Structural biology laboratories need a bench robot that sets up protein crystallization drops. By hand, a 96-drop plate takes most of an hour, and small drops dry out before the plate is sealed. The robot must combine up to seven water-based solutions in a drop without their meeting beforehand. It must also lay down lipidic cubic phase, a paste as stiff as cold grease.

Laboratories mix the paste in 100 µL gas-tight syringes (barrel 7 mm, bore 1.46 mm, rated 6.9 MPa), which the robot must take as they are. A further channel moves 2.5 mL of air, for a large-volume attachment that some users own. Users refill and flush the channels by hand.

The maker's existing controller supplies two-phase stepper outputs at 24 V and sensor power at 5 V through three 25-way D cables. Fluid ports are 1/4-28. The room is at 18 to 25 °C, and salt solutions get spilt.

The maker is a small instrument firm with machining, sheet metal, printing and electronics benches. Its suppliers cover castings, mouldings, extrusions, formed plastics, springs, gears and plating.

| Target | Value |
|---|---|
| Volume | 25 a year |
| Build cost without controller | €12,000 at most |
| Bench space with all travel and cables | 900 wide, 1200 deep, 500 high (mm) |
| Mass | 25 kg at most |
| On the table together | microplate 127.8 × 85.5 × 14.4 mm, wells at 9 mm; paste plate of the same outline; five vials 22 × 28 mm; a row of 12 small tubes at 9 mm |
| Table payload and speed | 1 kg, 70 mm/s |
| Dose step, 100 µL channels | 5 nL or finer |
| Paste pressure | at least 4 MPa, never above the syringe's rating |
| Dispenser height over one plate | constant within 0.3 mm |
| Drying | every row of the paste plate covered except the one in work |

## Design

## What the drops ask for

A 1.46 mm bore has an area of 1.67 mm². A 5 nL step is therefore 3 µm of plunger travel, and 100 µL is 60 mm. Paste at 4 MPa needs 6.7 N on the plunger, and the syringe's rating is reached at 11.5 N. The plunger force has to stay in that narrow window.

The labware stands side by side on a table of 313 × 240 mm. Bringing every well and vial under a fixed tip, and the paste plate also under a needle 20 mm beside it, takes about 216 × 115 mm of travel. I give it 321 × 151 mm, which leaves room for loading and homing.

## Move the plate, keep the liquids still

| Question | Chosen | Weighed against it | Why that loses |
|---|---|---|---|
| Who travels? | Table in X and Y under two arms that only rise and fall | Gantry over a fixed plate | It would swing seven tubes and the 0.7 kg paste arm, and flexing tubes disturb nanolitre doses |
| Table drive | Toothed belt, 30 mm a turn | Screw of 2 mm lead | 35 rev/s at 70 mm/s; the belt needs 2.3 |
| Seven liquids | One 1.6 mm tip with seven bores | Seven tips | Seven table moves for each drop |
| Syringe drives | Hung under the tower tops, motor down | Stood on the tops | Needles would end near 590 mm; the limit is 500 |
| Valves | 15, turned by hand | Motorised | 15 actuators on top of 13 motors, against the cost aim |

The eight channels stand in two towers of four behind the stage. The paste syringe rides on its own arm, because a tube would hold back the paste.

## A table that does not bind

The side rods travel with the frame through three ball bushes. The fourth post, left rear, only carries its rod on a roller, so that corner need not be aligned sideways. The table runs on two bushes on the rear X rod and on a roller at the front. All four rods are 10 mm stainless.

Table and payload put about 15 N on each X rod. On simple supports (F·a²b²/3EIL, span 408 mm) the sag changes by 0.10 mm across the paste plate's eight columns. With the table's tilt and the belt's pull I estimate 0.15 mm.

In the front third of Y the moving weight lies ahead of the front posts. The left rear roller then carries nothing, and the bushes take about 2 N m by estimate. This stays open: the droop of the left front corner under 1 kg has to be worked out before release, and if it is too much, the left rear post needs a second roller above its rod.

## Forces, axis by axis

| Axis | Travel | Needed | Available |
|---|---|---|---|
| Y | 151 mm | 4.7 kg × 1 m/s² = 4.7 N plus drag | 0.2 N m / 4.8 mm = 42 N holding; rated 20 N |
| X | 321 mm | 3 kg × 1 m/s² = 3 N plus drag | the same motor and belt |
| Tip arm | 52 mm | 0.25 kg, 2.5 N | 25 N, screw of 1 mm lead |
| Paste arm | 52 mm | 0.7 kg, 7 N | 25 N, screw of 0.3 mm lead |
| Eight tower plungers | 75 mm | 9 N at most in the seven water channels | 50 N rated, 70 N peak |
| Paste plunger | 66 mm | 9 N at most | the same |

The belts are set to 10 N a run, so a run goes slack above about 20 N of drive. At 1 mm lead a lift screw's slope is about 0.11; it holds an arm with the power off only while nut friction exceeds that. The tip arm keeps this lead for its speed; that it stays up unpowered isn't shown and must be tested, and if it sinks, it needs the finer screw too. A sinking paste arm would put its needle into a hand, so its screw has 0.3 mm lead: the slope is about 0.03, and even PTFE rubs on steel at 0.04 or more. The arm moves at 6 mm/s instead of 20, and a full stroke takes 9 s. With nut friction of 0.1 the finer screw pushes (0.11 + 0.1) / (0.03 + 0.1) = 1.6 times as hard, so its motor gets 0.25 A instead of 0.4 A for the same 25 N. Each arm is guided by a 12 mm profile rail, and its screw's end floats 0.3 mm sideways so that it does not fight the rail.

## Nanolitres without broken glass

One drive module serves all nine syringes, which suits the cost aim and spares. A 6 × 1 ball screw gives 2.5 µm, or 4.2 nL, a half step. A 2 mm lead would give 8.4 nL and miss the target.

The same drive can push with 70 N, which is 42 MPa in a 100 µL syringe. Limiting the current does not solve this: 11.5 N takes only 1.8 mN m at the screw, less than the drive's own drag of 5 to 9 mN m. So the plunger's button is locked in a steel cup that stands on a ring magnet. At 9 N the cup lifts off, and homing picks it up again. In the drawing-in direction the cup bears solidly. The air channel's cup is bonded, because its wide seal drags more. Behind a shut valve it could reach 70 N / 41.9 mm² = 1.7 MPa of air in glass, so the union on its needle has a relief valve that opens at 0.3 MPa, and the syringe is bought for at least 0.6 MPa. Its 2.5 mL takes 2500 / 41.9 = 60 mm of the 75 mm travel.

The 25-way cable decides the homing. The right tower has five motors, or 20 wires. With five switch signals and two supply wires it would need 27. Only the air and paste drives therefore have switches, which makes 24 wires. The water channels, alike in both towers, home by stalling against a sleeve.

## Keeping rows wet

A clear shield with a 6 mm slot slides on the table's left edge, 15.5 mm above the table, so a 14.4 mm microplate passes beneath. The fixed lift box holds it back while the table moves on row by row, and the slot stays under the dispensers. No extra motor is needed. The price is that rows are filled in one direction, and the user slides the shield back for each plate.

## Pieces and processes at 25 a year

| Pieces | Material | Process and what it asks |
|---|---|---|
| Base, table, slider rail, posts, blocks, lift columns, arms, drive parts | aluminium 6061-T6 | Milled; bores that must align are cut from one side |
| Covers, tower walls, trays, tops, valve rails | aluminium 5052-H32 | Laser cut, some bent |
| Lift tube | aluminium 6063-T6 | Sawn |
| Tip holder, collet, knobs, screw stubs, nose cup | stainless 303 | Turned; the cup is milled |
| Button cups | stainless 430 | Turned; must be magnetic |
| Wire guides | stainless 304 | Bent |
| Slider, plate clamps, loading block, pusher | acetal | Milled from sheet or block |
| Shield; plate carrier | acrylic | Laser cut; milled |
| Tower shells | ABS | Vacuum formed with 3° draft; 50 a year do not pay for an injection mould |
| Tip parks | PA12 | Powder printed |
| Junction boards | FR4 | Etched, soldered |

In steel the base would weigh about 17 kg instead of 6 kg and take the robot past 25 kg, so it is aluminium. Motors, rails, bushes, ball screws, belts, valves, fittings and syringes are bought.

## Leads and tubes

Stage leads lie in channels under the base, closed by a sheet; X leads run through a cable chain. The paste arm's cable ends in an M12 plug, so the arm comes off without opening a tower. The stage has a D socket and the towers have plugs, so a tower cable cannot go on the stage. The two tower cables can still be crossed, so they and the towers' plugs need labels, left and right, which aren't in the model yet. Each water channel runs from its syringe through an upper valve with a 5 mL refill syringe and a lower valve to the tip. The valves' and unions' ports are 1/4-28; Luer adapters in the valves take the refill syringes.

## Building and servicing

Posts, Y motor and lift columns go on the base first, then lift motors, cover and board. The rear beam with the X belt, side rods, front beam, Y belt and table follow. Drive modules are built aside; four go under each tower top. Arms, towers and tubes come last. An arm is changed by undoing the cross screw at its lift screw, its rail screws, jam screws and tube clip; the rail stays in its carriage.

## Check against the brief

| Target | Verdict |
|---|---|
| 25 a year | Met; the shells' forming mould is the only dedicated large tool |
| €12,000 | Not costed; hand valves, one drive module and open-loop motors serve it |
| Bench space | Met: about 755 × 980 × 440 mm with travel and cable bends, of 900 × 1200 × 500 mm |
| 25 kg | Met by estimate: 22 kg |
| Labware | Met: all wells and vials lie within travel, with 2.5 mm to spare at the tightest end |
| 1 kg, 70 mm/s | Speed met; payload at the front overhang to be tested |
| 5 nL | Met with half steps: 4.2 nL; a full step gives 8.4 nL, so the maker must confirm that the controller makes half steps |
| 96 drops, by hand most of an hour | Not shown: if the paste arm rises fully for each drop, it alone takes 96 × 2 × 42 / 6 = 1340 s, or 22 minutes; the whole cycle has to be worked out |
| 18 to 25 °C | Little effect on height: over all 7 °C, 200 mm of aluminium grows by 0.03 mm |
| 4 to 6.9 MPa | To be tested: 9 N / 1.67 mm² = 5.4 MPa, less the seal's drag and give or take the magnets' spread |
| 0.3 mm height | To be tested: 0.15 mm from X plus under 0.1 mm from Y, by estimate |
| Covered rows | Met in one filling direction, while liquid is fetched with the shield clear of the lift box; when the tip goes to the microplate's two left columns, the box can push the shield off its row, so from these the controller fetches only the row that has the same place in its plate as the one in work, and so lies 6 mm further back, or rows behind it, which keeps the shield clear; the shield passes the lift box sideways, out or back, only while Y stands at the row last in work or further forward, and with a new plate at the front end of Y; only after that does Y go on to the next row, since the shield would otherwise run into the box's side |
| Salt spills | To be tested: in plain steel the ball screws, ball bushes and ball bearings would need oil, so all three are bought in stainless steel, at a higher price; its hardened grades can still pit in strong salt; the deck's lead holes are open and need grommets to keep spills off the stage board |

One more weak spot: the arm meets a vial's rim while the tip is still 6.5 mm above the floor. Rolling the tip's rings 6 mm up its sheath lowers it to 0.5 mm.

## Open points

- Release waits for the tests that the table names: payload at the front overhang, paste pressure, dispenser height and salt spills. It also waits for the tip arm's unpowered hold, the half steps and the plate time.
- The robot has still to be costed.
- Labels for the tower cables and plugs, and grommets for the deck's lead holes, have still to be added.

design.py (build123d, millimetres) builds the pieces and their assembly, and ends with product, the parts list, where each made piece names the folder of its shop programs. Part 1 of 5:

FILE: design.py
"""Protein crystallization robot: an XY plate loader with two lift arms, and two syringe towers."""

from functools import cache
from math import cos, pi, radians, sin, tan

from build123d import *


# ---- Threads and fits
PITCH = {2: 0.4, 2.5: 0.45, 3: 0.5, 4: 0.7, 5: 0.8, 6: 1, 10: 1}  # M10 is the ball nuts' fine thread
CLEAR = {2: 2.4, 2.5: 2.9, 3: 3.4, 4: 4.5, 5: 5.5, 6: 6.6}
CAP_HEAD = {2: 3.8, 2.5: 4.5, 3: 5.5, 4: 7, 6: 10}  # ISO 4762
COUNTERBORE = {3: 6, 6: 11}
SUNK_HEAD = 2.24  # ISO 10642, in diameters
LEAD_IN = 0.3
SHAFT_PLAY, BUSH_PRESS = 0.02, 0.03
SHEET, PLATE = 2, 3  # aluminium sheet for covers, and for what carries load
CLINCH_HOLE, CLINCH_BODY = {3: 4.2, 4: 5.4}, {3: (6.3, 1.5), 4: (7.9, 2)}  # self-clinching nuts and standoffs

# ---- Base
FOOT_D, FOOT_H = 20, 3
BASE_W, BASE_D, BASE_T = 484, 316, 21
BASE_Z = FOOT_H + SHEET
DECK = BASE_Z + BASE_T
BASE_FEET = [(x, y) for x in (-215, 215) for y in (25, 290)]
COVER_SCREWS = [(x, 10) for x in (-170, 0, 170)] + [(x, 307) for x in (-210, 0, 160)]
POCKET_W, POCKET_Y, POCKET_DEEP, POCKET_PITCH = 120, (22, 182), 12, 128
WAY_Y, WAY_W, WAY_DEEP, WAY_END = 203, 20, 14, 3  # cable way under the base
BAY_X, BAY_W, BAY_DEEP, BAY_WALL = -125, 120, 18, 5  # room for the junction board
LIFT_LEAD, Y_MOTOR_LEAD, Y_SWITCH_LEAD, CHAIN_LEAD = (0, 256), (178, 292), (195, WAY_Y), (-230, 204)
LEAD_HOLE, LIFT_LEAD_HOLE = 11, 14  # the leads pass with their plugs on
POST_SCREW, POST_GRIP = 25, 12

# ---- Y axis
ROD_D, Y_ROD_L, X_ROD_L = 10, 432, 436
Y_ROD_X, Y_ROD_Z, X_ROD_Z = 213, 94, 105
FRAME_FRONT = -79
BUSH_D, BUSH_L = 17, 26  # compact ball bush KH 1026
POST_W, POST_TOP = 21, 109
FRONT_POST_Y, REAR_POST_Y = 21, 232
POSTS = [(x, y) for y in (FRONT_POST_Y, REAR_POST_Y) for x in (-Y_ROD_X, Y_ROD_X)]
POST_PINS = [(-7, -9), (7, 9)]
ROLLER_D, ROLLER_W = 10, 4  # bearing 623
ROLLER_RISE = (ROD_D + ROLLER_D) / 2
ROLLER_Z, ROLLER_POST_TOP, POST_SLOT = Y_ROD_Z - ROLLER_RISE, 88, 10
Y_BELT_Z, Y_MOTOR_Y, Y_MOTOR_Z = 75, 292, 62
Y_BLOCK_W, Y_BLOCK_TOP, Y_BLOCK_REAR = 44, 86, 315
STAND_Y, STAND_T, STAND_SCREW_X = 252, 12, 13
BLOCK_SCREWS = [(x, z) for x in (-17, 17) for z in (68, 80)]
BELT_WAY_W, BELT_WAY_Z = 18, 68
YOKE_D, YOKE_L, YOKE_WEB, YOKE_Y, Y_IDLER_Y = 16.9, 19, 5.5, 14, 26.5
YOKE_LOCK, YOKE_DIMPLE = 5.5, 2  # the screw that keeps the yoke from turning and locks the tension
BELT_WINDOW, BELT_WINDOW_Y = 10, 22.5  # the belt is led round its idler through this
Y_SWITCH_AT = (219, 206)
Y_RANGE = (-96, 55)

# ---- Belts: round tooth, 2 mm pitch, 6 wide, set to 10 N a run
BELT_PITCH, BELT_W, BELT_BACK, BELT_LAND, BELT_TOOTH = 2, 6, 0.38, 0.25, 0.7
PULLEY_TEETH, PULLEY_D, PULLEY_HUB, PULLEY_FACE, PULLEY_L = 15, 13, 6, 7, 15
PULLEY_R = PULLEY_TEETH * BELT_PITCH / (2 * pi)
PULLEY_MID = PULLEY_HUB + 1 + PULLEY_FACE / 2
IDLER_W, IDLER_RACE, IDLER_GAP = 8.6, 9, 9.2
CLAMP_L, CLAMP_W, CLAMP_T, CLAMP_SCREW = 25, 22, 4, 7
CHANNEL_W, BELT_GRIP, GROOVE_L, GROOVE_W, GROOVE_DEEP = 8.5, 0.55, 7.5, 1.2, 0.75

# ---- Frame and X axis
BLOCK, BLOCK_LOW, BLOCK_TOP = 18, 88, 111
FRONT_ROD_Y, REAR_ROD_Y = FRAME_FRONT + BLOCK / 2, 144
X_ROD_LEFT = -Y_ROD_X - BLOCK / 2
ROD_END_BORE = 10.5
BRACE_W, BRACE_T, BRACE_END = 18, 4, 5
BRACE_RIGHT, BRACE_LEFT = (218, -65), (-217, 135)
MOTOR_BLOCK_Y, IDLER_BLOCK_L, IDLER_BLOCK_LOW = (-13, 11), 21, 40
X_BELT_Z, X_MOTOR_X, X_MOTOR_Z, X_IDLER_X = 50, -180, 58, 212
X_PLATE_SCREWS, X_PLATE_RIGHT, X_PLATE_W, X_TENSION = (-7, 5), 33.5, 44, 2
X_SWITCH_X = -151
CARRIAGE_X, CARRIAGE_L, CARRIAGE_W, CARRIAGE_LOW = -77, 70, 21, 94.5
CARRIAGE_SCREWS = [(x, y) for x in (-28, 28) for y in (-7, 7)]
LEG_X, LEG_LOW = (7, CARRIAGE_L / 2), X_BELT_Z - CLAMP_W / 2
FORK_X, FORK_W, FORK_Y, FORK_LOW, FORK_SCREW = -111, 30, (-6, 7, 18), 94, (10, 12)
FORK_NOTCH, FORK_PLAY = 14, 0.3
X_RANGE = (-76, 245)
CHAIN_X, CHAIN_W, CHAIN_H, CHAIN_R, CHAIN_LINK = -232, 12, 10, 22, 13
CHAIN_TOP_END, CHAIN_BEND_Y, CHAIN_LOW_END, CHAIN_LUG_Y, CHAIN_SCREW_Y = 148, 68, 183, 144, 190

# ---- Table and what lies on it
TABLE_X, TABLE_Y, TABLE_Z, TABLE_T = (-243, 70), (-78, 162), 127, 6
TABLE_LOW = TABLE_Z - TABLE_T
FENCE_H, FENCE_SCREWS = 12, (-220, -87, 46)
CLAMP_ROW = -35
TABLE_HOLES = [(x, CLAMP_ROW) for x in (-195, -175, -155, -131, -111, -91, -71, -51, -26, -6, 14)] + [(-111, 16), (-4, 103)]
DATUM = (-40, 100)
RAIL_T, RAIL_Z, RAIL_MID, RAIL_SCREWS = 7, (117, 134), 125, (-62, 42)
T_MOUTH, T_WIDE, T_LIP, T_DEEP, T_PLAY = 8.5, 13, 1.5, 4.5, 0.1
SLIDER_Y, SLIDER_L, SLIDER_KNOBS = 0, 84, (-33, 33)
SLIDER_FACE = TABLE_X[0] - RAIL_T - 2.5
SHIELD_X, SHIELD_Z, SHIELD_T, SHIELD_SET = (-251, -143.5), 142.5, 2, 1  # a microplate passes under it; slots set it 1 up or down
SHIELD_SLOT_X, SHIELD_SLOT_Y, SHIELD_SLOT_W = (-233, -156), 44, 6
SHIELD_SCREW_X, SHIELD_SCREWS, SHIELD_BACK = -246, (-54, 165), 103
RAIL_STOP = SLIDER_Y + SLIDER_L / 2 + SHIELD_BACK + CAP_HEAD[2.5] / 2
FELT_L, FELT_T, FELT_Z = 60, 3, (130, 133.5)  # the shield's brake, squeezed by a sixth
ANGLE_T, ANGLE_W, ANGLE_LOW, ANGLE_TAB = 1.5, 13.5, 129, 119
SBS_L, SBS_W, SBS_H, SBS_TOLERANCE, WELL_PITCH = 127.8, 85.5, 14.4, 0.25, 9  # ANSI/SLAS microplate
CARRIER_W, CARRIER_L, CARRIER_H, CARRIER_SEAT, CARRIER_SEAT_Y = 100, 148, 12, 3, 4
RELIEF_D, RELIEF_IN, SCOOP_W, SCOOP_DEEP, SCOOP_RIM = 6.5, 1.5, 32, 8, 2.5
LOADER_W, LOADER_L, LOADER_H, LOADER_WELL_X, LOADER_WELL_D, LOADER_WELL_DEEP = 43, 144, 9, -15.5, 6, 6
STRIP_W, STRIP_WELLS, STRIP_DEEP = 9, 9, 1.5
VIAL_D, VIAL_H, VIAL_X, VIAL_PITCH, VIAL_SEAT = 22, 28, 7, 28, 3
CARRIER_AT = (TABLE_X[0] + CARRIER_W / 2, TABLE_Y[1] - CARRIER_L / 2)
PLATE_AT = (TABLE_X[0] + CARRIER_W + SBS_W / 2, TABLE_Y[1] - SBS_L / 2)
LOADER_AT = (TABLE_X[0] + CARRIER_W + SBS_W + LOADER_W / 2, TABLE_Y[1] - LOADER_L / 2)
PLATE_CLAMP_W, PLATE_CLAMP_L, PLATE_CLAMP_T, PLATE_CLAMP_RECESS = 24, 92, 6, 2.5
CLAMP_SLOT_Y, CLAMP_SLOT_L = -50, 64
PLATE_CLAMPS = [(-195, TABLE_Y[1] - CARRIER_L), (-111, TABLE_Y[1] - SBS_L), (-26, TABLE_Y[1] - LOADER_L)]
KNOB_D, KNOB_T, KNOB_HUB, KNOB_HUB_L, KNOB_STUD = 31, 3.5, 13.5, 3.5, 9

# ---- Lift box and arms
BOX, BOX_WALL, BOX_Y, BOX_TOP, LID_T, LID_RIM = 76, 3, 259, 145, 5, 3.5
COLUMN_X, COLUMN_T, COLUMN_Y, COLUMN_SCREWS, COLUMN_PINS = 28.5, 12, (230, 290), (241, 279), (233.5, 286.5)
COLUMN_TOP, COLUMN_FACE = BOX_TOP - LID_T, COLUMN_X - COLUMN_T / 2
SHELF_PIN_Y, SHELF_PIN_DEEP = 251, 7  # two dowels and the motors' reamed pilots hold each nut within 0.15 of its place
SHELF_Z, SHELF_L, LIFT_SWITCH_Z, LIFT_SWITCH_SPACER = 134, 26, (89, 100), 1.5  # each lead screw clears its switch just under the top of its travel
GUIDE_Y, GUIDE_W, GUIDE_L, GUIDE_H, GUIDE_STEEL, GUIDE_HOLES = 273.5, 27, 45.4, 13, 32.4, (20, 20)  # miniature profile rail 12, long carriage
GUIDE_SEAT, GUIDE_PLAY = 1, 0.02  # the register that squares the carriage to its column
GUIDE_X, GUIDE_Z = COLUMN_FACE + GUIDE_SEAT, BOX_TOP - GUIDE_L / 2
LIFT_RAIL_W, LIFT_RAIL_H, LIFT_RAIL_L, LIFT_RAIL_PITCH, LIFT_RAIL_SCREWS = 12, 8, 135, 25, (4, 11)
JAM_X, JAM_EDGE, JAM_SINK = 2.2, 3, 5  # two set screws press each rail against the front wall of its seat in the arm
LIFT_SCREW_X, LIFT_SCREW_Y, LIFT_SCREW_D, LIFT_SCREW_L, LIFT_LEAD_MM = 12, 243, 3.5, 105, (1, 0.3)  # the LCP arm's finer lead holds it with the power off
STUB_D, STUB_L, STUB_SOCKET, STUB_PIN, STUB_FLOAT = 9, 1.5, 6, 11, 0.3  # each arm lies on its stub's flange, and leaves the lead screw free to follow its nut sideways
STUB_PIN_D, STUB_SLOT = STUB_SOCKET - 2 * STUB_FLOAT, (3.1 + 2 * STUB_FLOAT, 3.1)  # the arm's M3 screw passes through this slot: it keeps the stub in and from turning
ARM_SET_Z, ARM_SET_L, ARM_THUMB_L = 8, 10, 12
ARM_X, TIP_Y, ARM_REAR, GUIDE_WIRE_Y = 10, 55, 293, 234
SHIELD_Y = (TABLE_Y[0], SHIELD_SLOT_Y + BOX_Y - BOX / 2 - TIP_Y)  # the lift box holds the shield back, with its slot under the tips, as the table moves on row by row
SHIELD_FREE = BOX_Y - BOX / 2 - SHIELD_Y[1]
SHIELD_RANGE = (SHIELD_FREE - Y_RANGE[1], SHIELD_BACK)  # it gives way to the box as far as the table's home
Z_ARM_W, Z_ARM_H, Z_ARM_Z, Z_RANGE = 14, 15, 192, (-44, 8)
V_ARM_W, V_ARM_H, V_ARM_Z, V_RANGE = 16, 18, 203, (-44, 8)
LIFT_STOPS = [top - BOX_TOP + GUIDE_L + CAP_HEAD[2] / 2 for top in (Z_ARM_Z + Z_ARM_H + Z_RANGE[1], V_ARM_Z + V_ARM_H + V_RANGE[1])]  # from the rail's top to its stop screw
NOSE_D, NOSE_H, HOLDER_RING, HOLDER_D, HOLDER_BORE = 16, 12, 5, 9, 6
COLLET_HEAD, COLLET_HEAD_T, COLLET_NOSE, COLLET_END, TIP_D, TIP_Z = 8, 1, 4, 5, 1.6, 172
COLLET_BORE, COLLET_FLOOR, COLLET_GUIDE, SPIGOT_D, SPIGOT_L = 3.4, 16, 1.7, 3.3, 2  # the steel only guides the tip, and clears it everywhere
GRIP_BORE, GRIP_D, GRIP_L = 1.4, 5.6, 5  # the rubber nose grips the tip with under 1 N, a third of what buckles it
SHEATH_D, SHEATH_Z, SHEATH_TAPER = 3.2, 203, 2
RING_BORE, RING_CORD, RING_PITCH, RINGS = 3, 2, 2.05, 3  # stretched on the tip's sheath, they lie on the collet and set how far the tip stands out
TIP_BORE, TIP_SPREAD, LEAD_BORE, LEAD_SPREAD = 0.28, 0.45, 0.5, 1.7
SPLICE_Z, SPLICE_D, SPLICE_L, LEAD_STUB = 223, 5.4, 7, 2
CUP_D, CUP_H, CUP_TAIL, CUP_FLOOR, CUP_LIP, CUP_SLOT, CUP_SCREW_Z = 15, 15, 26, 2, 4, 5, 5.5
NEEDLE_SLOT, CUP_PINS, CUP_BOLT_Y, CUP_BOLT_SINK = 2.5, (9, 22), 15.5, 5
WIRE_D, Z_WIRE_X = 2, -13
EYE = [("BEND", 180, 5), ("FEED", 4), ("BEND", 90, 5), ("FEED", 2)]
Z_WIRE = [("FEED", 79), *EYE]
V_WIRE = [("FEED", 16), ("BEND", 34, 6), ("FEED", 102), ("TURN", 90), ("BEND", 90, 3), ("FEED", 8), ("TURN", 90), *EYE]
WIRE_SUNK, WIRE_THREAD = 6, 9
SLEEVE, CLIP_REACH, CLIP_T = 6, 12.5, 1.5
CLIP_RISE = SLEEVE / 2 + 1.2

# ---- Syringe drive: u from the syringe toward the rods, v across, w from the foot toward the motor
SCREW_U, ROD_U, DRIVE_ROD_D, DRIVE_SPAN = 19, (32, 44), 5, 114
BALL_SCREW_D, BALL_SCREW_LEAD, JOURNAL, JOURNAL_PITCH, SCREW_END, SCREW_FLAT = 6, 1, 4, 0.5, 3, 1.1
BALL_NUT_D, BALL_NUT_L, NUT_THREAD, NUT_NOSE = 12, 10, 10, 6  # it screws into the carriage by its nose
ROD_IN_FOOT, ROD_IN_HEAD, FOOT_SET, ROD_FLAT = 14, 8, 8, 2
DRIVE_W, DRIVE_END = 17, 51
HEAD_FRONT, HEAD_W, HEAD_BAR, HEAD_H, HEAD_FLANGE = 10, 18, 12, 25, 3.5
THRUST_D, THRUST_W, THRUST_RIM, THRUST_RIM_T = 9, 4, 10.3, 1  # flanged bearing F684
THRUST_RACE, THRUST_GAP, JOURNAL_PLAY, LOCK_NUT_H = 5.6, 1, 0.01, 2  # the nut clamps both inner rings and their spacer solid on a g6 journal
WAVE_D, WAVE_T, WAVE_FREE = (7.1, 8.8), 0.2, 1.3  # this washer parts the outer rings with 20 N while their bond cures, and so sets the preload
THRUST_TOP = 2 * THRUST_W + THRUST_GAP - THRUST_RIM_T
THRUST_WEB = THRUST_TOP - THRUST_RIM_T - 0.2  # the lower flange takes the thrust, and the upper stands clear
COUPLING_D, COUPLING_L, COUPLING_SCREWS = 12, 12, (3.3, 9)
COUPLING_W = THRUST_TOP + LOCK_NUT_H
SLIDE_FRONT, SLIDE_H, SLIDE_SCREWS = 9.5, 22, (4.5, 13.5)
DRIVE_BUSH_D, DRIVE_BUSH_L, BUSH_RECESS = 10, 29, 2  # long ball bush LM5L
FLAG_AT = (38, 6.5)
DRIVE_TURN, LCP_AT, LCP_RANGE = 34, 60, (-56, 10)
TOWER_AT, TOWER_RANGE, STOP_D = 47, (-30, 45), 15  # a water channel homes with its nut against a sleeve round the screw, and its piston 12 inside the barrel
STOP_L = DRIVE_SPAN - TOWER_AT + TOWER_RANGE[0] - SLIDE_H - BALL_NUT_L
PUSHER_W, PUSHER_L, PUSHER_CAP, PUSHER_LIP, PUSHER_SLOT = 17, 65, 10, 4, 13.5  # its channel clears the syringe's flange at any turn
BUTTON_CLAMP_W, BUTTON_CLAMP_L, BUTTON_CLAMP_CAP, CAP_FRONT, LEG_FACE = 17, 29, 9, -8, PUSHER_SLOT / 2
BUTTON_D, BUTTON_H, BUTTON_MOUTH = 8, 4, 10.4
# The plunger's button is locked in a steel cup that stands on a ring magnet. At 9 N, or 5.4 MPa in a syringe rated 6.9, the cup lifts off and the carriage runs on without it
MAGNET_D, MAGNET_BORE, MAGNET_T, MAGNET_FLOOR, MAGNET_PRESS = 13, 9, 1.5, 1, 0.08
LINK_D, LINK_H, LINK_SEAT, LINK_SCREW, LINK_VENT = 12.6, 7, 3.5, 1.8, 3
LINK_W = MAGNET_FLOOR + MAGNET_T
LINK_COVER_D, LINK_COVER_T = 12, PUSHER_CAP - LINK_W - LINK_H  # it closes the pusher's top flush, and lifts with the cup
FOOT_T, FOOT_W, FOOT_L, FOOT_SCREW_U, TONGUE_W, TONGUE_U = 30, 26, 63, 57, 12, 50
ADAPTER_T, ADAPTER_H, ADAPTER_SCREW_V = 8, 14, 9
LINER_T, LINER_SQUEEZE = 1, 0.2  # the adapter shuts on its foot, and holds the glass through a rubber sleeve
BARREL_D, BARREL_L, LCP_BARREL_L, AIR_D, AIR_L, FLANGE_T = 7, 90, 78, 10, 101, 2
SCALE_L, SCALE_STEPS = 60, 20
HUB_D, HUB_L, NEEDLE_D, NEEDLE_L, LCP_NEEDLE_L, SYRINGE_BORE, AIR_BORE = 8, 8, 0.7, 22, 11, 1.46, 7.3
LCP_FLANGE = V_ARM_Z - CUP_H + CUP_FLOOR + 1 + LCP_BARREL_L
PLUNGER_L, LCP_PLUNGER_L = 115, 92
UNION_D, UNION_L, UNION_Z = 9.5, 16, 374

# ---- Towers: x from the middle, y from the lower face of the shell
TOWERS = [(-150, 447), (288, 437)]
SHELL_W, SHELL_Z, SHELL_DEEP, SHELL_STEP, SHELL_STEP_Z = 250, (6, 302), 34, 20, 230
SHELL_T, SHELL_DRAFT, SHELL_CORNER, SHELL_EDGE, SHELL_BROW, SHELL_COVE = 2.4, 3, 12, 7, 9, 4
VALVE_PITCH, VALVE_SHIFT, UPPER_Z, LOWER_Z = 53, 12, 267, 206
VALVE_D, VALVE_FLAT, VALVE_T, VALVE_KNOB, VALVE_SCREW, VALVE_SINK = 29, 13.8, 20, 20, 8, 2.5
PORT_D, PORT_PITCH, PORT_DEEP, TUBE_D = 6.35, 0.907, 6, 1.6  # 1/4-28 flat-bottom
FITTING_L, LUER_H, LUER_DEEP = 9.5, 13.5, 6
VALVE_RAIL_L, VALVE_RAIL_W, VALVE_RAIL_T, STANDOFF_X, STANDOFF_L = 190, 28, 4, 44, 60
WALL_Y, WALL_FOOT, WALL_SCREW_X, WALL_SCREW_Z = SHELL_T + VALVE_RAIL_T + STANDOFF_L, 25, 45, 287
TOP_W, TOP_Z, TOP_LIP, TOWER_MID = 132, 303, 24, 115
SYRINGE_X, SYRINGE_PITCH = 79, 56
DRIVE_Z = TOP_Z - PLATE - FOOT_T
HOOD_W, HOOD_Z, HOOD_Y, HOOD_R, HOOD_GAP = 244, (5, 160), (35, 212), 10, (72, 170)
TRAY_BACK_W, TRAY_NECK, TRAY_REAR, TRAY_LIP, HOOD_SCREW = 238, 214, 210, 22, (30, 197)
TOWER_FEET = [(x, y) for x in (-104, 104) for y in (50, 190)]
ARM_SOCKET_AT, ARM_SOCKET_HOLE, ARM_SOCKET_D, ARM_SOCKET_Z = (-78, 22), 16.2, 16, (-9, 10)  # M12 A panel socket, 8 pins
ARM_PLUG_D, ARM_PLUG_THREAD, ARM_PLUG_L = 12, 8.5, 55
PARK_REACH, PARK_T, PARK_W, PARK_BOSS, PARK_BLEND = 48, 2, 16, 14, 5
REFILL_D, REFILL_L, REFILL_BORE, REFILL_OUT = 13.5, 67, 10.5, 45
REFILL_RANGE, PLASTIC_RANGE = (-36.5, 21), (0, 38)  # 5 mL each

# ---- Junction boards
BOARD_W, BOARD_D, BOARD_T = 110, 40, 1.6
BOARD_HOLES = [(x, y) for x in (-48, 48) for y in (-10, -24)]
BASE_STANDOFF, TOWER_STANDOFF = 5, 12
SOCKET_PITCH = 12
STAGE_SOCKETS = [(SOCKET_PITCH * (k - 3.5), ways) for k, ways in enumerate((4, 3, 3, 4, 4, 3, 3, 4))]  # X, Y, V and Z: 4 ways for a motor, 3 for a switch
TOWER_SOCKETS = [(SOCKET_PITCH * (k - 3), ways) for k, ways in enumerate((4, 3, 4, 4, 4, 4, 3))]  # the arm's drive, four syringes, the air syringe's switch
DSUB_W, DSUB_H, DSUB_SCREWS, SOCKET_D, SOCKET_H = 53, 12.5, 47, 6, 4.8

# ---- Stepper motors: side, length, screw pitch, screw, pilot, pilot height, front cap, rear cap, corner
NEMA17 = (42.3, 34, 31, 3, 22, 2, 8, 9, 4.5)
NEMA11 = (28, 35, 23, 2.5, 22, 2, 6, 8, 2.5)
NEMA8 = (20, 30, 16, 2, 15, 1.5, 5, 6, 2)
SWITCH_L, SWITCH_T, SWITCH_H, SWITCH_GAP, SWITCH_EAR, SWITCH_SCREW, SWITCH_BEAM = 20, 5, 11, 4.5, 2.5, 7.5, 8.5
MOTOR_EYE = 8  # the rear bearing shows through its cap
TIE_NOTCH, TIE_SINK, TIE_HEAD, LEAD_BOSS = 6, 2, 3.5, 7  # the plunger motor's tie screws stand in notches of its rear cap
MOTOR_THREAD = 1.5  # depth of the motors' tapped holes, in diameters
X_FLAG_Z = X_MOTOR_Z + SWITCH_BEAM

UP, DOWN, LEFT, RIGHT, FRONT, BACK = (0, 0, 1), (0, 0, -1), (-1, 0, 0), (1, 0, 0), (0, -1, 0), (0, 1, 0)
LOW, HIGH = (Align.CENTER, Align.CENTER, Align.MIN), (Align.CENTER, Align.CENTER, Align.MAX)
CUT = Mode.SUBTRACT


# ================================================================ Features
def facing(way, spot=(0, 0, 0)):
    """The plane through spot that looks that way."""
    return Plane(spot, x_dir=(0, 1, 0) if way[0] else (1, 0, 0), z_dir=way)


def on(way, spots):
    return [facing(way, spot).location for spot in spots]


def both(size):
    return -size / 2, size / 2


def square(pitch, z, x=0, y=0):
    return [(x + a, y + b, z) for a in both(pitch) for b in both(pitch)]


def slab(x, y, z, mode=Mode.ADD):
    """A block between two values of x, of y and of z."""
    with Locations((min(x), min(y), min(z))):
        Box(abs(x[1] - x[0]), abs(y[1] - y[0]), abs(z[1] - z[0]), align=Align.MIN, mode=mode)


def disc(d, z0, z1, x=0, y=0, mode=Mode.ADD):
    with Locations((x, y, min(z0, z1))):
        Cylinder(d / 2, abs(z1 - z0), align=LOW, mode=mode)


def pocket(way, spot, width, height, radius, depth):
    with BuildSketch() as outline:
        RectangleRounded(width, height, radius)
    extrude(facing(way, spot) * outline.sketch, amount=-depth, mode=CUT)


def turned(profile):
    """Revolves a profile of (radius, z) about z."""
    with BuildSketch(Plane.XZ) as half:
        with BuildLine():
            Polyline(*profile, close=True)
        make_face()
    revolve(half.sketch, Axis.Z)


def bore(way, spots, d, depth, mouth=0):
    """Round holes into the face that looks that way, with a 90 degree mouth."""
    with Locations(*on(way, spots)):
        Cylinder(d / 2, depth, align=HIGH, mode=CUT)
        if mouth:
            Cone(d / 2, mouth / 2, (mouth - d) / 2, align=HIGH, mode=CUT)


def drilled(way, spots, d, depth, mouth=0):
    bore(way, spots, d, depth, mouth)


def seated(way, spots, d, depth, fit=True):
    """A hole with a flat floor; a fit is bored to H7 and has a lead-in."""
    bore(way, spots, d, depth, d + 2 * LEAD_IN if fit else 0)


def reamed(way, spots, d, depth, blind=False):
    bore(way, spots, d, depth, d + 2 * LEAD_IN)
    if blind:
        bore(way, spots, d - 0.2, depth + 0.8)


def tapped(way, spots, m, depth, blind=True):
    bore(way, spots, m, depth)
    if blind:
        bore(way, spots, m - PITCH[m], depth + 2 * PITCH[m])


def countersunk(way, spots, m, depth):
    drilled(way, spots, CLEAR[m], depth, SUNK_HEAD * m)


def counterbored(way, spots, m, depth, sink):
    seated(way, spots, COUNTERBORE[m], sink, fit=False)
    drilled(way, spots, CLEAR[m], depth)


def belt_seat(way, spot, length):
    """A channel that squeezes the belt's back by an eighth, with a groove for each tooth of its two ends."""
    face = facing(way, spot)
    with Locations(face.location):
        Box(length, CHANNEL_W, BELT_GRIP, align=HIGH, mode=CUT)
    with BuildSketch() as grooves:
        with GridLocations(BELT_PITCH, 0, length // BELT_PITCH, 1):
            SlotOverall(GROOVE_L, GROOVE_W, rotation=90)
    extrude(face * grooves.sketch, amount=-BELT_GRIP - GROOVE_DEEP, mode=CUT)


def folded(path, thickness, radius):
    """The section of a bent sheet: path runs anticlockwise along its outside, through square corners."""
    ways = [(Vector(b) - Vector(a)).normalized() for a, b in zip(path, path[1:])]
    lefts = [Vector(-way.Y, way.X) * thickness for way in ways]
    inside = [Vector(p) + shift for p, shift in zip(path, [lefts[0], *(a + b for a, b in zip(lefts, lefts[1:])), lefts[-1]])]
    with BuildSketch() as section:
        with BuildLine():
            FilletPolyline(*path, radius=radius + thickness)
            FilletPolyline(*inside, radius=radius)
            Line(path[0], inside[0])
            Line(path[-1], inside[-1])
        make_face()
    return section.sketch


def bent_wire(moves, toward):
    """Wire that starts upward from the origin and follows the bender's moves."""
    spot, heading, side, edges = Vector(), Vector(UP), Vector(toward), []
    for move, size, *radius in moves:
        if move == "FEED":
            edges.append(Edge.make_line(spot, spot := spot + heading * size))
        elif move == "TURN":
            side = side.rotate(Axis((0, 0, 0), heading), size)
        else:
            centre, pivot = spot + side * radius[0], Axis((0, 0, 0), heading.cross(side))
            middle, end = (centre + (spot - centre).rotate(pivot, angle) for angle in (size / 2, size))
            edges.append(Edge.make_three_point_arc(spot, middle, end))
            spot, heading, side = end, heading.rotate(pivot, size), side.rotate(pivot, size)
    with BuildPart() as wire:
        with BuildSketch():
            Circle(WIRE_D / 2)
        sweep(path=Wire(edges))
    return wire.part


# ================================================================ Base and Y axis
BASE_SCREWS = POSTS + [(Y_ROD_X + x, STAND_Y) for x in (-STAND_SCREW_X, STAND_SCREW_X)] + [(x, y) for x in (-COLUMN_X, COLUMN_X) for y in COLUMN_SCREWS]
BASE_PINS = [(x + a, y + b) for x, y in POSTS for a, b in POST_PINS]
LIFT_PINS = [(x, y) for x in (-COLUMN_X, COLUMN_X) for y in COLUMN_PINS]
BASE_BOARD_Y = BASE_D - BAY_WALL - 1


def make_base():
    under = -BASE_T
    with BuildPart() as base:
        slab(both(BASE_W), (0, BASE_D), (under, 0))
        for x in (-POCKET_PITCH, 0, POCKET_PITCH):  # lightening
            pocket(DOWN, (x, sum(POCKET_Y) / 2, under), POCKET_W, POCKET_Y[1] - POCKET_Y[0], 12, POCKET_DEEP)
        pocket(DOWN, (0, WAY_Y, under), BASE_W - 2 * WAY_END, WAY_W, 6.5, WAY_DEEP)
        for x, y in (LIFT_LEAD, Y_MOTOR_LEAD):  # branches to the lift box and the Y motor
            pocket(DOWN, (x, (WAY_Y + y + 5) / 2, under), WAY_W, y + 15 - WAY_Y, 6.5, WAY_DEEP)
        bay = (WAY_Y - WAY_W / 2, BASE_D - BAY_WALL)
        pocket(DOWN, (BAY_X, sum(bay) / 2, under), BAY_W, bay[1] - bay[0], 6.5, BAY_DEEP)
        slab((BAY_X - DSUB_W / 2 - 2, BAY_X + DSUB_W / 2 + 2), (bay[1] - 1, BASE_D), (under, under + BAY_DEEP), CUT)  # 25-way D plug
        counterbored(DOWN, [(x, y, under) for x, y in BASE_SCREWS], 6, BASE_T, BASE_T - POST_GRIP)
        tapped(DOWN, [(x, y, under) for x, y in COVER_SCREWS], 3, 7)
        reamed(UP, [(x, y, 0) for x, y in BASE_PINS + LIFT_PINS], 3, 5, blind=True)
        tapped(UP, [(Y_SWITCH_AT[0] + x, Y_SWITCH_AT[1], 0) for x in (-SWITCH_SCREW, SWITCH_SCREW)], 2, BASE_T - WAY_DEEP, blind=False)
        tapped(UP, [(CHAIN_X, CHAIN_SCREW_Y, 0)], 3, 8)
        for way, z in ((DOWN, WAY_DEEP - BASE_T), (UP, 0)):  # the leads meet no sharp edge at either end
            drilled(way, [(x, y, z) for x, y in (Y_MOTOR_LEAD, Y_SWITCH_LEAD, CHAIN_LEAD)], LEAD_HOLE, (BASE_T - WAY_DEEP) / 2, LEAD_HOLE + 1)
            drilled(way, [(*LIFT_LEAD, z)], LIFT_LEAD_HOLE, (BASE_T - WAY_DEEP) / 2, LIFT_LEAD_HOLE + 1)
    return base.part


def make_base_cover():
    with BuildPart() as cover:
        with BuildSketch():
            with Locations((0, BASE_D / 2)):
                RectangleRounded(BASE_W - 1, BASE_D - 1, 2)
            with Locations(*COVER_SCREWS):
                Circle(CLEAR[3] / 2, mode=CUT)
            with Locations(*[(BAY_X + x, BASE_BOARD_Y + y) for x, y in BOARD_HOLES]):
                Circle(CLINCH_HOLE[3] / 2, mode=CUT)  # self-clinching standoffs M3
        extrude(amount=SHEET)
    return cover.part


def post(top):
    """A post with its screw and dowel holes."""
    slab(both(POST_W), both(BUSH_L), (0, top - DECK))
    tapped(DOWN, [(0, 0, 0)], 6, 15)
    reamed(DOWN, [(x, y, 0) for x, y in POST_PINS], 3, 5.5, blind=True)


def bush_post():
    post(POST_TOP)
    reamed(BACK, [(0, BUSH_L / 2, Y_ROD_Z - DECK)], BUSH_D, BUSH_L)
    tapped(UP, [(0, 0, POST_TOP - DECK)], 3, POST_TOP - Y_ROD_Z - BUSH_D / 2 + 0.5, blind=False)


def make_left_post():
    with BuildPart() as part:
        bush_post()
    return part.part


def make_idler_post():
    with BuildPart() as part:
        bush_post()
        seated(BACK, [(0, BUSH_L / 2, Y_BELT_Z - DECK)], BUSH_D, BUSH_L - 4)  # for the yoke
        drilled(FRONT, [(0, -BUSH_L / 2, Y_BELT_Z - DECK)], CLEAR[3], 4)
        tapped(FRONT, [(0, -BUSH_L / 2, Y_BELT_Z - YOKE_LOCK - DECK)], 3, 4, blind=False)
        drilled(RIGHT, [(POST_W / 2, BELT_WINDOW_Y - FRONT_POST_Y, Y_BELT_Z - DECK)], BELT_WINDOW, POST_W / 3)
    return part.part


def make_belt_post():
    with BuildPart() as part:
        bush_post()
        drilled(BACK, [(0, BUSH_L / 2, Y_BELT_Z - DECK)], 15, BUSH_L)  # the belt runs through
    return part.part


def make_roller_post():
    """The rod lies on its roller, and floats sideways; the three bushes take the moment while the table overhangs the front posts."""
    with BuildPart() as part:
        post(ROLLER_POST_TOP)
        slab(both(ROLLER_W + 0.4), both(BUSH_L), (ROLLER_POST_TOP - POST_SLOT - DECK, ROLLER_POST_TOP - DECK), CUT)
        reamed(LEFT, [(-POST_W / 2, 0, ROLLER_Z - DECK)], 3, POST_W)
    return part.part


def yoke_profile():
    return [(0, 0), (YOKE_D / 2 - 0.5, 0), (YOKE_D / 2, 0.5), (YOKE_D / 2, YOKE_L), (0, YOKE_L)]


def make_idler_yoke():
    with BuildPart() as yoke:
        turned(yoke_profile())
        slab(both(YOKE_D), both(IDLER_GAP), (YOKE_WEB, YOKE_L), CUT)
        tapped(DOWN, [(0, 0, 0)], 3, YOKE_WEB, blind=False)
        seated(DOWN, [(0, YOKE_LOCK, 0)], CLEAR[3], YOKE_DIMPLE, fit=False)
        reamed(FRONT, [(0, -YOKE_D / 2, Y_IDLER_Y - YOKE_Y)], 3, YOKE_D)
    return yoke.part


def make_y_motor_stand():
    with BuildPart() as stand:
        slab(both(Y_BLOCK_W), both(STAND_T), (0, Y_BLOCK_TOP - DECK))
        pocket(FRONT, (0, -STAND_T / 2, Y_BLOCK_TOP - DECK), BELT_WAY_W, 2 * (Y_BLOCK_TOP - BELT_WAY_Z), 3.5, STAND_T)
        drilled(FRONT, [(x, -STAND_T / 2, z - DECK) for x, z in BLOCK_SCREWS], CLEAR[3], STAND_T)
        tapped(DOWN, [(x, 0, 0) for x in (-STAND_SCREW_X, STAND_SCREW_X)], 6, 15)
    return stand.part


def make_y_motor_block():
    front, height = STAND_Y + STAND_T / 2 - Y_MOTOR_Y, Y_BLOCK_TOP - Y_MOTOR_Z
    with BuildPart() as block:
        slab(both(Y_BLOCK_W), (front, Y_BLOCK_REAR - Y_MOTOR_Y), (0, height))
        pocket(UP, (0, front, height), BELT_WAY_W, BELT_WAY_W - 2 * front, 6.5, Y_BLOCK_TOP - BELT_WAY_Z)
        seated(DOWN, [(0, 0, 0)], NEMA17[4] + 0.1, 2.5)  # NEMA 17 pilot
        drilled(DOWN, [(0, 0, 0)], 15, BELT_WAY_Z - Y_MOTOR_Z)
        counterbored(UP, square(NEMA17[2], height), 3, height, 3)
        tapped(FRONT, [(x, front, z - Y_MOTOR_Z) for x, z in BLOCK_SCREWS], 3, 9)
    return block.part


# ================================================================ Frame and X axis
ROD_RISE = X_ROD_Z - Y_ROD_Z
SET_THREAD = (BLOCK - ROD_D) / 2 + 0.4


def corner_block(y, low):
    """About the Y rod, under the X rod."""
    slab(both(BLOCK), y, (low - Y_ROD_Z, BLOCK_TOP - Y_ROD_Z))
    reamed(BACK, [(0, y[1], 0)], ROD_D, y[1] - y[0])


def make_front_left_block():
    with BuildPart() as block:
        corner_block(both(BLOCK), BLOCK_LOW)
        reamed(RIGHT, [(BLOCK / 2, 0, ROD_RISE)], ROD_D, BLOCK)
        tapped(FRONT, [(0, -BLOCK / 2, ROD_RISE)], 3, SET_THREAD, blind=False)
        tapped(LEFT, [(-BLOCK / 2, 0, 0)], 3, SET_THREAD, blind=False)
    return block.part


def make_front_right_block():
    with BuildPart() as block:
        corner_block(both(BLOCK), BLOCK_LOW)
        seated(LEFT, [(-BLOCK / 2, 0, ROD_RISE)], ROD_D, ROD_END_BORE)
        tapped(FRONT, [(-2, -BLOCK / 2, ROD_RISE)], 3, SET_THREAD, blind=False)
        tapped(RIGHT, [(BLOCK / 2, 0, 0)], 3, SET_THREAD, blind=False)
        tapped(UP, [(BRACE_RIGHT[0] - Y_ROD_X, BRACE_RIGHT[1] - FRONT_ROD_Y, BLOCK_TOP - Y_ROD_Z)], 3, 7)
    return block.part


def make_motor_block():
    with BuildPart() as block:
        corner_block(MOTOR_BLOCK_Y, X_MOTOR_Z)
        reamed(RIGHT, [(BLOCK / 2, 0, ROD_RISE)], ROD_D, BLOCK)
        tapped(BACK, [(0, MOTOR_BLOCK_Y[1], ROD_RISE)], 3, MOTOR_BLOCK_Y[1] - ROD_D / 2 + 0.4, blind=False)
        tapped(LEFT, [(-BLOCK / 2, 0, 0)], 3, SET_THREAD, blind=False)
        tapped(LEFT, [(-BLOCK / 2, CHAIN_LUG_Y - REAR_ROD_Y, DECK + CHAIN_H / 2 + 2 * CHAIN_R - Y_ROD_Z)], 3, 7)
        tapped(UP, [(BRACE_LEFT[0] + Y_ROD_X, BRACE_LEFT[1] - REAR_ROD_Y, BLOCK_TOP - Y_ROD_Z)], 3, 7)
        tapped(DOWN, [(0, y, X_MOTOR_Z - Y_ROD_Z) for y in X_PLATE_SCREWS], 3, 8)
    return block.part


def make_idler_block():
    belt, grip, idler = Y_BELT_Z - Y_ROD_Z, PULLEY_R + BELT_BACK, X_BELT_Z - Y_ROD_Z
    side, low = IDLER_BLOCK_L / 2, IDLER_BLOCK_LOW - Y_ROD_Z
    with BuildPart() as block:
        corner_block(both(IDLER_BLOCK_L), IDLER_BLOCK_LOW)
        slab((-BLOCK / 2, -PULLEY_R + 2.5), (-side, side), (belt - 5, belt + 5), CUT)  # the free run of the Y belt
        slab((grip, BLOCK / 2), (-side, side), (belt - CLAMP_W / 2 - 0.5, belt + CLAMP_W / 2 + 0.5), CUT)  # its clamped run
        belt_seat(RIGHT, (grip, 0, belt), IDLER_BLOCK_L)
        slab(both(BLOCK), (2.5 - side, side), (idler - IDLER_GAP / 2, idler + IDLER_GAP / 2), CUT)  # X idler
        seated(LEFT, [(-BLOCK / 2, 0, ROD_RISE)], ROD_D, ROD_END_BORE)
        tapped(FRONT, [(-2, -side, ROD_RISE)], 3, side - ROD_D / 2 + 0.4, blind=False)
        tapped(RIGHT, [(BLOCK / 2, 0, 0)], 3, SET_THREAD, blind=False)
        tapped(RIGHT, [(grip, 0, belt + z) for z in (-CLAMP_SCREW, CLAMP_SCREW)], 3, 7)
        reamed(DOWN, [(X_IDLER_X - Y_ROD_X, 0, low)], 3, 20, blind=True)
        reamed(DOWN, [(Y_SWITCH_AT[0] - Y_ROD_X, Y_SWITCH_AT[1] - Y_RANGE[1] - REAR_ROD_Y, low)], 2, idler - IDLER_GAP / 2 - low)  # home flag
    return block.part


def make_brace():
    length = (Vector(BRACE_RIGHT) - Vector(BRACE_LEFT)).length
    lean = (BRACE_LEFT[1] - BRACE_RIGHT[1]) / (BRACE_RIGHT[0] - BRACE_LEFT[0])
    skew, end = BRACE_W / 2 * lean, length / 2 + BRACE_END
    with BuildPart() as brace:
        with BuildSketch() as outline:  # its ends lie along the side rods
            Polygon((-end + skew, -BRACE_W / 2), (end + skew, -BRACE_W / 2), (end - skew, BRACE_W / 2), (-end - skew, BRACE_W / 2), align=None)
            fillet(outline.vertices(), 1.5)
        extrude(amount=BRACE_T)
        countersunk(UP, [(x, 0, BRACE_T) for x in both(length)], 3, BRACE_T)  # the table's rail passes close over it
    return brace.part


X_FLAG_Y = (PULLEY_R + BELT_BACK + CARRIAGE_W / 2) / 2


def make_x_motor_plate():
    tail, half = -Y_ROD_X - X_MOTOR_X, X_PLATE_W / 2
    with BuildPart() as plate:
        with BuildSketch() as outline:
            Polygon((tail - BLOCK / 2, MOTOR_BLOCK_Y[0]), (1 - half, MOTOR_BLOCK_Y[0]), (1 - half, -half), (X_PLATE_RIGHT, -half), (X_PLATE_RIGHT, half),
                    (1 - half, half), (1 - half, MOTOR_BLOCK_Y[1]), (tail - BLOCK / 2, MOTOR_BLOCK_Y[1]), align=None)
            fillet(outline.vertices(), 2)
            Circle(NEMA17[4] / 2 + 0.15, mode=CUT)  # NEMA 17 pilot
            with Locations(*square(NEMA17[2], 0)):
                Circle(CLEAR[3] / 2, mode=CUT)
            with Locations(*[(tail, y) for y in X_PLATE_SCREWS]):  # the belt is tightened in these; an angled key reaches their screws over the deck
                SlotCenterToCenter(2 * X_TENSION, CLEAR[3], mode=CUT)
        extrude(amount=PLATE)
        tapped(UP, [(X_SWITCH_X - X_MOTOR_X, X_FLAG_Y + y, PLATE) for y in (-SWITCH_SCREW, SWITCH_SCREW)], 2, PLATE, blind=False)
    return plate.part


def make_belt_clamp():
    """It lies inside the X belt, and shuts on the carriage's leg."""
    with BuildPart() as clamp:
        slab(both(CLAMP_L), both(CLAMP_W), (0, CLAMP_T))
        belt_seat(DOWN, (0, 0, 0), CLAMP_L)
        drilled(DOWN, [(0, y, 0) for y in (-CLAMP_SCREW, CLAMP_SCREW)], CLEAR[3], CLAMP_T)
    return clamp.part


def make_clamp_plate():
    """It keeps the Y belt's teeth in the grooves of the idler block."""
    with BuildPart() as plate:
        with BuildSketch():
            RectangleRounded(IDLER_BLOCK_L, CLAMP_W, 2)
            with Locations((0, -CLAMP_SCREW), (0, CLAMP_SCREW)):
                Circle(CLEAR[3] / 2, mode=CUT)
        extrude(amount=SHEET)
    return plate.part


def make_x_carriage():
    low, top, pad = CARRIAGE_LOW - X_ROD_Z, TABLE_LOW - X_ROD_Z, PULLEY_R + BELT_BACK
    with BuildPart() as carriage:
        slab(both(CARRIAGE_L), both(CARRIAGE_W), (low, top))
        with BuildSketch(Plane.XZ.offset(-pad)) as leg:
            Polygon((LEG_X[0], LEG_LOW - X_ROD_Z), (LEG_X[1], LEG_LOW - X_ROD_Z), (LEG_X[1], 0), (-CARRIAGE_L / 2, 0), (-CARRIAGE_L / 2, low), (LEG_X[0], low), align=None)
            fillet(leg.vertices().sort_by_distance((LEG_X[0], low))[0], 6.5)
        extrude(amount=pad - CARRIAGE_W / 2)
        reamed(LEFT, [(-CARRIAGE_L / 2, 0, 0)], BUSH_D, CARRIAGE_L)
        tapped(UP, [(x, y, top) for x, y in CARRIAGE_SCREWS], 3, 7.5)
        tapped(BACK, [(sum(LEG_X) / 2, CARRIAGE_W / 2, X_BELT_Z - X_ROD_Z + z) for z in (-CLAMP_SCREW, CLAMP_SCREW)], 3, CARRIAGE_W / 2 - pad, blind=False)
        reamed(LEFT, [(LEG_X[0], X_FLAG_Y, X_FLAG_Z - X_ROD_Z)], 2, 6, blind=True)  # home flag
    return carriage.part


def make_fork():
    top, jaw = TABLE_LOW - X_ROD_Z, ROD_D / 2 + FORK_PLAY
    with BuildPart() as fork:
        slab(both(FORK_W), (FORK_Y[0], FORK_Y[2]), (FORK_LOW - X_ROD_Z, top))
        slab(both(FORK_W), FORK_Y[:2], (-jaw, jaw), CUT)
        slab(both(FORK_NOTCH), FORK_Y[:2], (0, top), CUT)
        tapped(FRONT, [(0, FORK_Y[1], ROLLER_RISE)], 3, FORK_Y[2] - FORK_Y[1], blind=False)
        tapped(UP, [(x, FORK_SCREW[1], top) for x in (-FORK_SCREW[0], FORK_SCREW[0])], 3, 7)
    return fork.part


# ================================================================ Table
TABLE_SCREWS = [(CARRIAGE_X + x, REAR_ROD_Y + y) for x, y in CARRIAGE_SCREWS] + [(FORK_X + x, FRONT_ROD_Y + FORK_SCREW[1]) for x in (-FORK_SCREW[0], FORK_SCREW[0])]


def make_table():
    with BuildPart() as table:
        slab(TABLE_X, TABLE_Y, (-TABLE_T, 0))
        tapped(UP, [(x, y, 0) for x, y in TABLE_HOLES], 5, TABLE_T, blind=False)
        countersunk(UP, [(x, y, 0) for x, y in TABLE_SCREWS], 3, TABLE_T)
        reamed(UP, [(*DATUM, 0)], 2, TABLE_T)
        tapped(BACK, [(x, TABLE_Y[1], -TABLE_T / 2) for x in FENCE_SCREWS], 3, 7)
        tapped(LEFT, [(TABLE_X[0], y, -TABLE_T / 2) for y in (RAIL_STOP, *RAIL_SCREWS)], 2.5, 7)
    return table.part


def make_back_fence():
    with BuildPart() as fence:
        slab(TABLE_X, (-FENCE_H, 1), (0, PLATE))
        countersunk(UP, [(x, -TABLE_T / 2, PLATE) for x in FENCE_SCREWS], 3, PLATE)
    return fence.part


def make_slider_rail():
    with BuildPart() as rail:
        slab((-RAIL_T, 0), TABLE_Y, (RAIL_Z[0] - RAIL_MID, RAIL_Z[1] - RAIL_MID))
        slab((-RAIL_T, T_DEEP - RAIL_T), TABLE_Y, both(T_MOUTH), CUT)
        t_slot()
        countersunk(LEFT, [(T_DEEP - RAIL_T, y, TABLE_Z - TABLE_T / 2 - RAIL_MID) for y in RAIL_SCREWS], 2.5, RAIL_T - T_DEEP)
        drilled(LEFT, [(T_DEEP - RAIL_T, RAIL_STOP, TABLE_Z - TABLE_T / 2 - RAIL_MID)], CLEAR[2.5], RAIL_T - T_DEEP)  # this screw's head stops the slider at the rear
    return rail.part


def t_slot():
    slab((T_LIP - RAIL_T, T_DEEP - RAIL_T), TABLE_Y, both(T_WIDE), CUT)


def make_slider():
    lip = TABLE_X[0] - RAIL_T - SLIDER_FACE + T_LIP + T_PLAY / 2
    back = lip + T_DEEP - T_LIP - T_PLAY
    with BuildPart() as slider:
        slab(both(T_WIDE - T_PLAY), both(SLIDER_L), (-back, -lip))
        slab(both(T_MOUTH - T_PLAY), both(SLIDER_L), (-lip, 0))
        tapped(UP, [(0, y, 0) for y in SLIDER_KNOBS], 3, back, blind=False)
    return slider.part

def make_shield():
    with BuildPart() as shield:
        with BuildSketch():
            with Locations((sum(SHIELD_X) / 2, sum(SHIELD_Y) / 2)):
                RectangleRounded(SHIELD_X[1] - SHIELD_X[0], SHIELD_Y[1] - SHIELD_Y[0], 1)
            with Locations((sum(SHIELD_SLOT_X) / 2, SHIELD_SLOT_Y)):
                SlotOverall(SHIELD_SLOT_X[1] - SHIELD_SLOT_X[0], SHIELD_SLOT_W, mode=CUT)
            with Locations(*[(SHIELD_SCREW_X, y) for y in SHIELD_SCREWS]):
                Circle(CLEAR[2.5] / 2, mode=CUT)
        extrude(amount=SHIELD_T)
    return shield.part


ANGLE_TOP = SHIELD_Z + SHIELD_T + ANGLE_T
ANGLE_PATH = [(ANGLE_W, 0), (0, 0), (0, ANGLE_TAB - ANGLE_TOP)]
ANGLE_X = SLIDER_FACE - ANGLE_T


def make_shield_angle():
    with BuildPart() as angle:
        extrude(Plane.XZ.offset(-SHIELD_Y[1]) * folded(ANGLE_PATH, ANGLE_T, ANGLE_T), amount=SHIELD_Y[1] - SHIELD_Y[0], dir=FRONT)
        for y in ((SHIELD_Y[0], SLIDER_Y - SLIDER_L / 2), (SLIDER_Y + SLIDER_L / 2, SHIELD_Y[1])):
            slab((0, ANGLE_T), y, (ANGLE_TAB - ANGLE_TOP, ANGLE_LOW - ANGLE_TOP), CUT)
        for y in SLIDER_KNOBS:
            pocket(LEFT, (0, SLIDER_Y + y, RAIL_MID - ANGLE_TOP), CLEAR[3], CLEAR[3] + 2 * SHIELD_SET, 1.6, ANGLE_T)
        drilled(UP, [(SHIELD_SCREW_X - ANGLE_X, y, 0) for y in SHIELD_SCREWS], CLEAR[2.5], ANGLE_T)
    return angle.part


def make_plate_clamp():
    """Its head bears on the plate through a bridge that gives a little."""
    with BuildPart() as clamp:
        slab(both(PLATE_CLAMP_W), (-PLATE_CLAMP_L, 0), (0, PLATE_CLAMP_T))
        with BuildSketch(Plane.XY.offset(PLATE_CLAMP_T)):
            with Locations((0, CLAMP_SLOT_Y)):
                SlotOverall(CLAMP_SLOT_L + 8, 14, rotation=90)
        extrude(amount=-PLATE_CLAMP_RECESS, mode=CUT)
        with BuildSketch():
            with Locations((0, CLAMP_SLOT_Y)):
                SlotOverall(CLAMP_SLOT_L, CLEAR[5], rotation=90)
            with BuildLine(mode=Mode.PRIVATE) as bow:
                ThreePointArc((-8.5, -8), (0, -4.5), (8.5, -8))
            SlotArc(bow.line.edge(), 3.2)
        extrude(amount=PLATE_CLAMP_T, mode=CUT)
    return clamp.part


def knob_profile():
    top, rim = KNOB_HUB_L + KNOB_T, KNOB_D / 2
    return [(0, -KNOB_STUD), (1.9, -KNOB_STUD), (2.5, 0.6 - KNOB_STUD), (2.5, 0), (KNOB_HUB / 2, 0), (KNOB_HUB / 2, KNOB_HUB_L), (rim - 0.4, KNOB_HUB_L),
            (rim, KNOB_HUB_L + 0.4), (rim, top - 0.4), (rim - 0.4, top), (0, top)]


def make_clamp_knob():
    """Its rim is knurled."""
    with BuildPart() as knob:
        turned(knob_profile())
    return knob.part


def make_plate_carrier():
    width, length = SBS_W + SBS_TOLERANCE + 0.2, SBS_L + SBS_TOLERANCE + 0.2
    with BuildPart() as carrier:
        slab(both(CARRIER_W), both(CARRIER_L), (0, CARRIER_H))
        pocket(UP, (0, CARRIER_SEAT_Y, CARRIER_H), width, length, 3.1, CARRIER_SEAT)  # ANSI/SLAS 1 footprint
        bore(UP, [(x, CARRIER_SEAT_Y + y, CARRIER_H) for x in both(width - 2 * RELIEF_IN) for y in both(length - 2 * RELIEF_IN)], RELIEF_D, CARRIER_SEAT)  # a square-cut plate seats too
        pocket(UP, (0, CARRIER_SEAT_Y, CARRIER_H), SBS_W - 12, SBS_L - 12, 6.5, CARRIER_H)  # window for viewing the drops
        pocket(UP, (0, SCOOP_RIM + CARRIER_L / 2, CARRIER_H), SCOOP_W, 2 * CARRIER_L, 6.5, SCOOP_DEEP)  # room for a finger under each end of the plate
    return carrier.part


VIALS = [(VIAL_X, VIAL_PITCH * k) for k in range(-2, 3)]
LOADER_WELLS = [WELL_PITCH * (k - 4.5) for k in range(12)]


def make_loading_block():
    with BuildPart() as block:
        slab(both(LOADER_W), both(LOADER_L), (0, LOADER_H))
        seated(UP, [(x, y, LOADER_H) for x, y in VIALS], VIAL_D + 0.5, VIAL_SEAT, fit=False)
        pocket(UP, (LOADER_WELL_X, LOADER_WELLS[STRIP_WELLS // 2], LOADER_H), STRIP_W, STRIP_WELLS * WELL_PITCH, 2.1, STRIP_DEEP)  # for the web of a strip of tubes
        seated(UP, [(LOADER_WELL_X, y, LOADER_H) for y in LOADER_WELLS], LOADER_WELL_D, LOADER_WELL_DEEP, fit=False)
    return block.part


# ================================================================ Lift box and arms
COLUMN_MID = sum(COLUMN_Y) / 2
GUIDE_SCREWS = [(GUIDE_Y + y, GUIDE_Z + z) for y in both(GUIDE_HOLES[0]) for z in both(GUIDE_HOLES[1])]
RAIL_SEAT = GUIDE_X - GUIDE_H
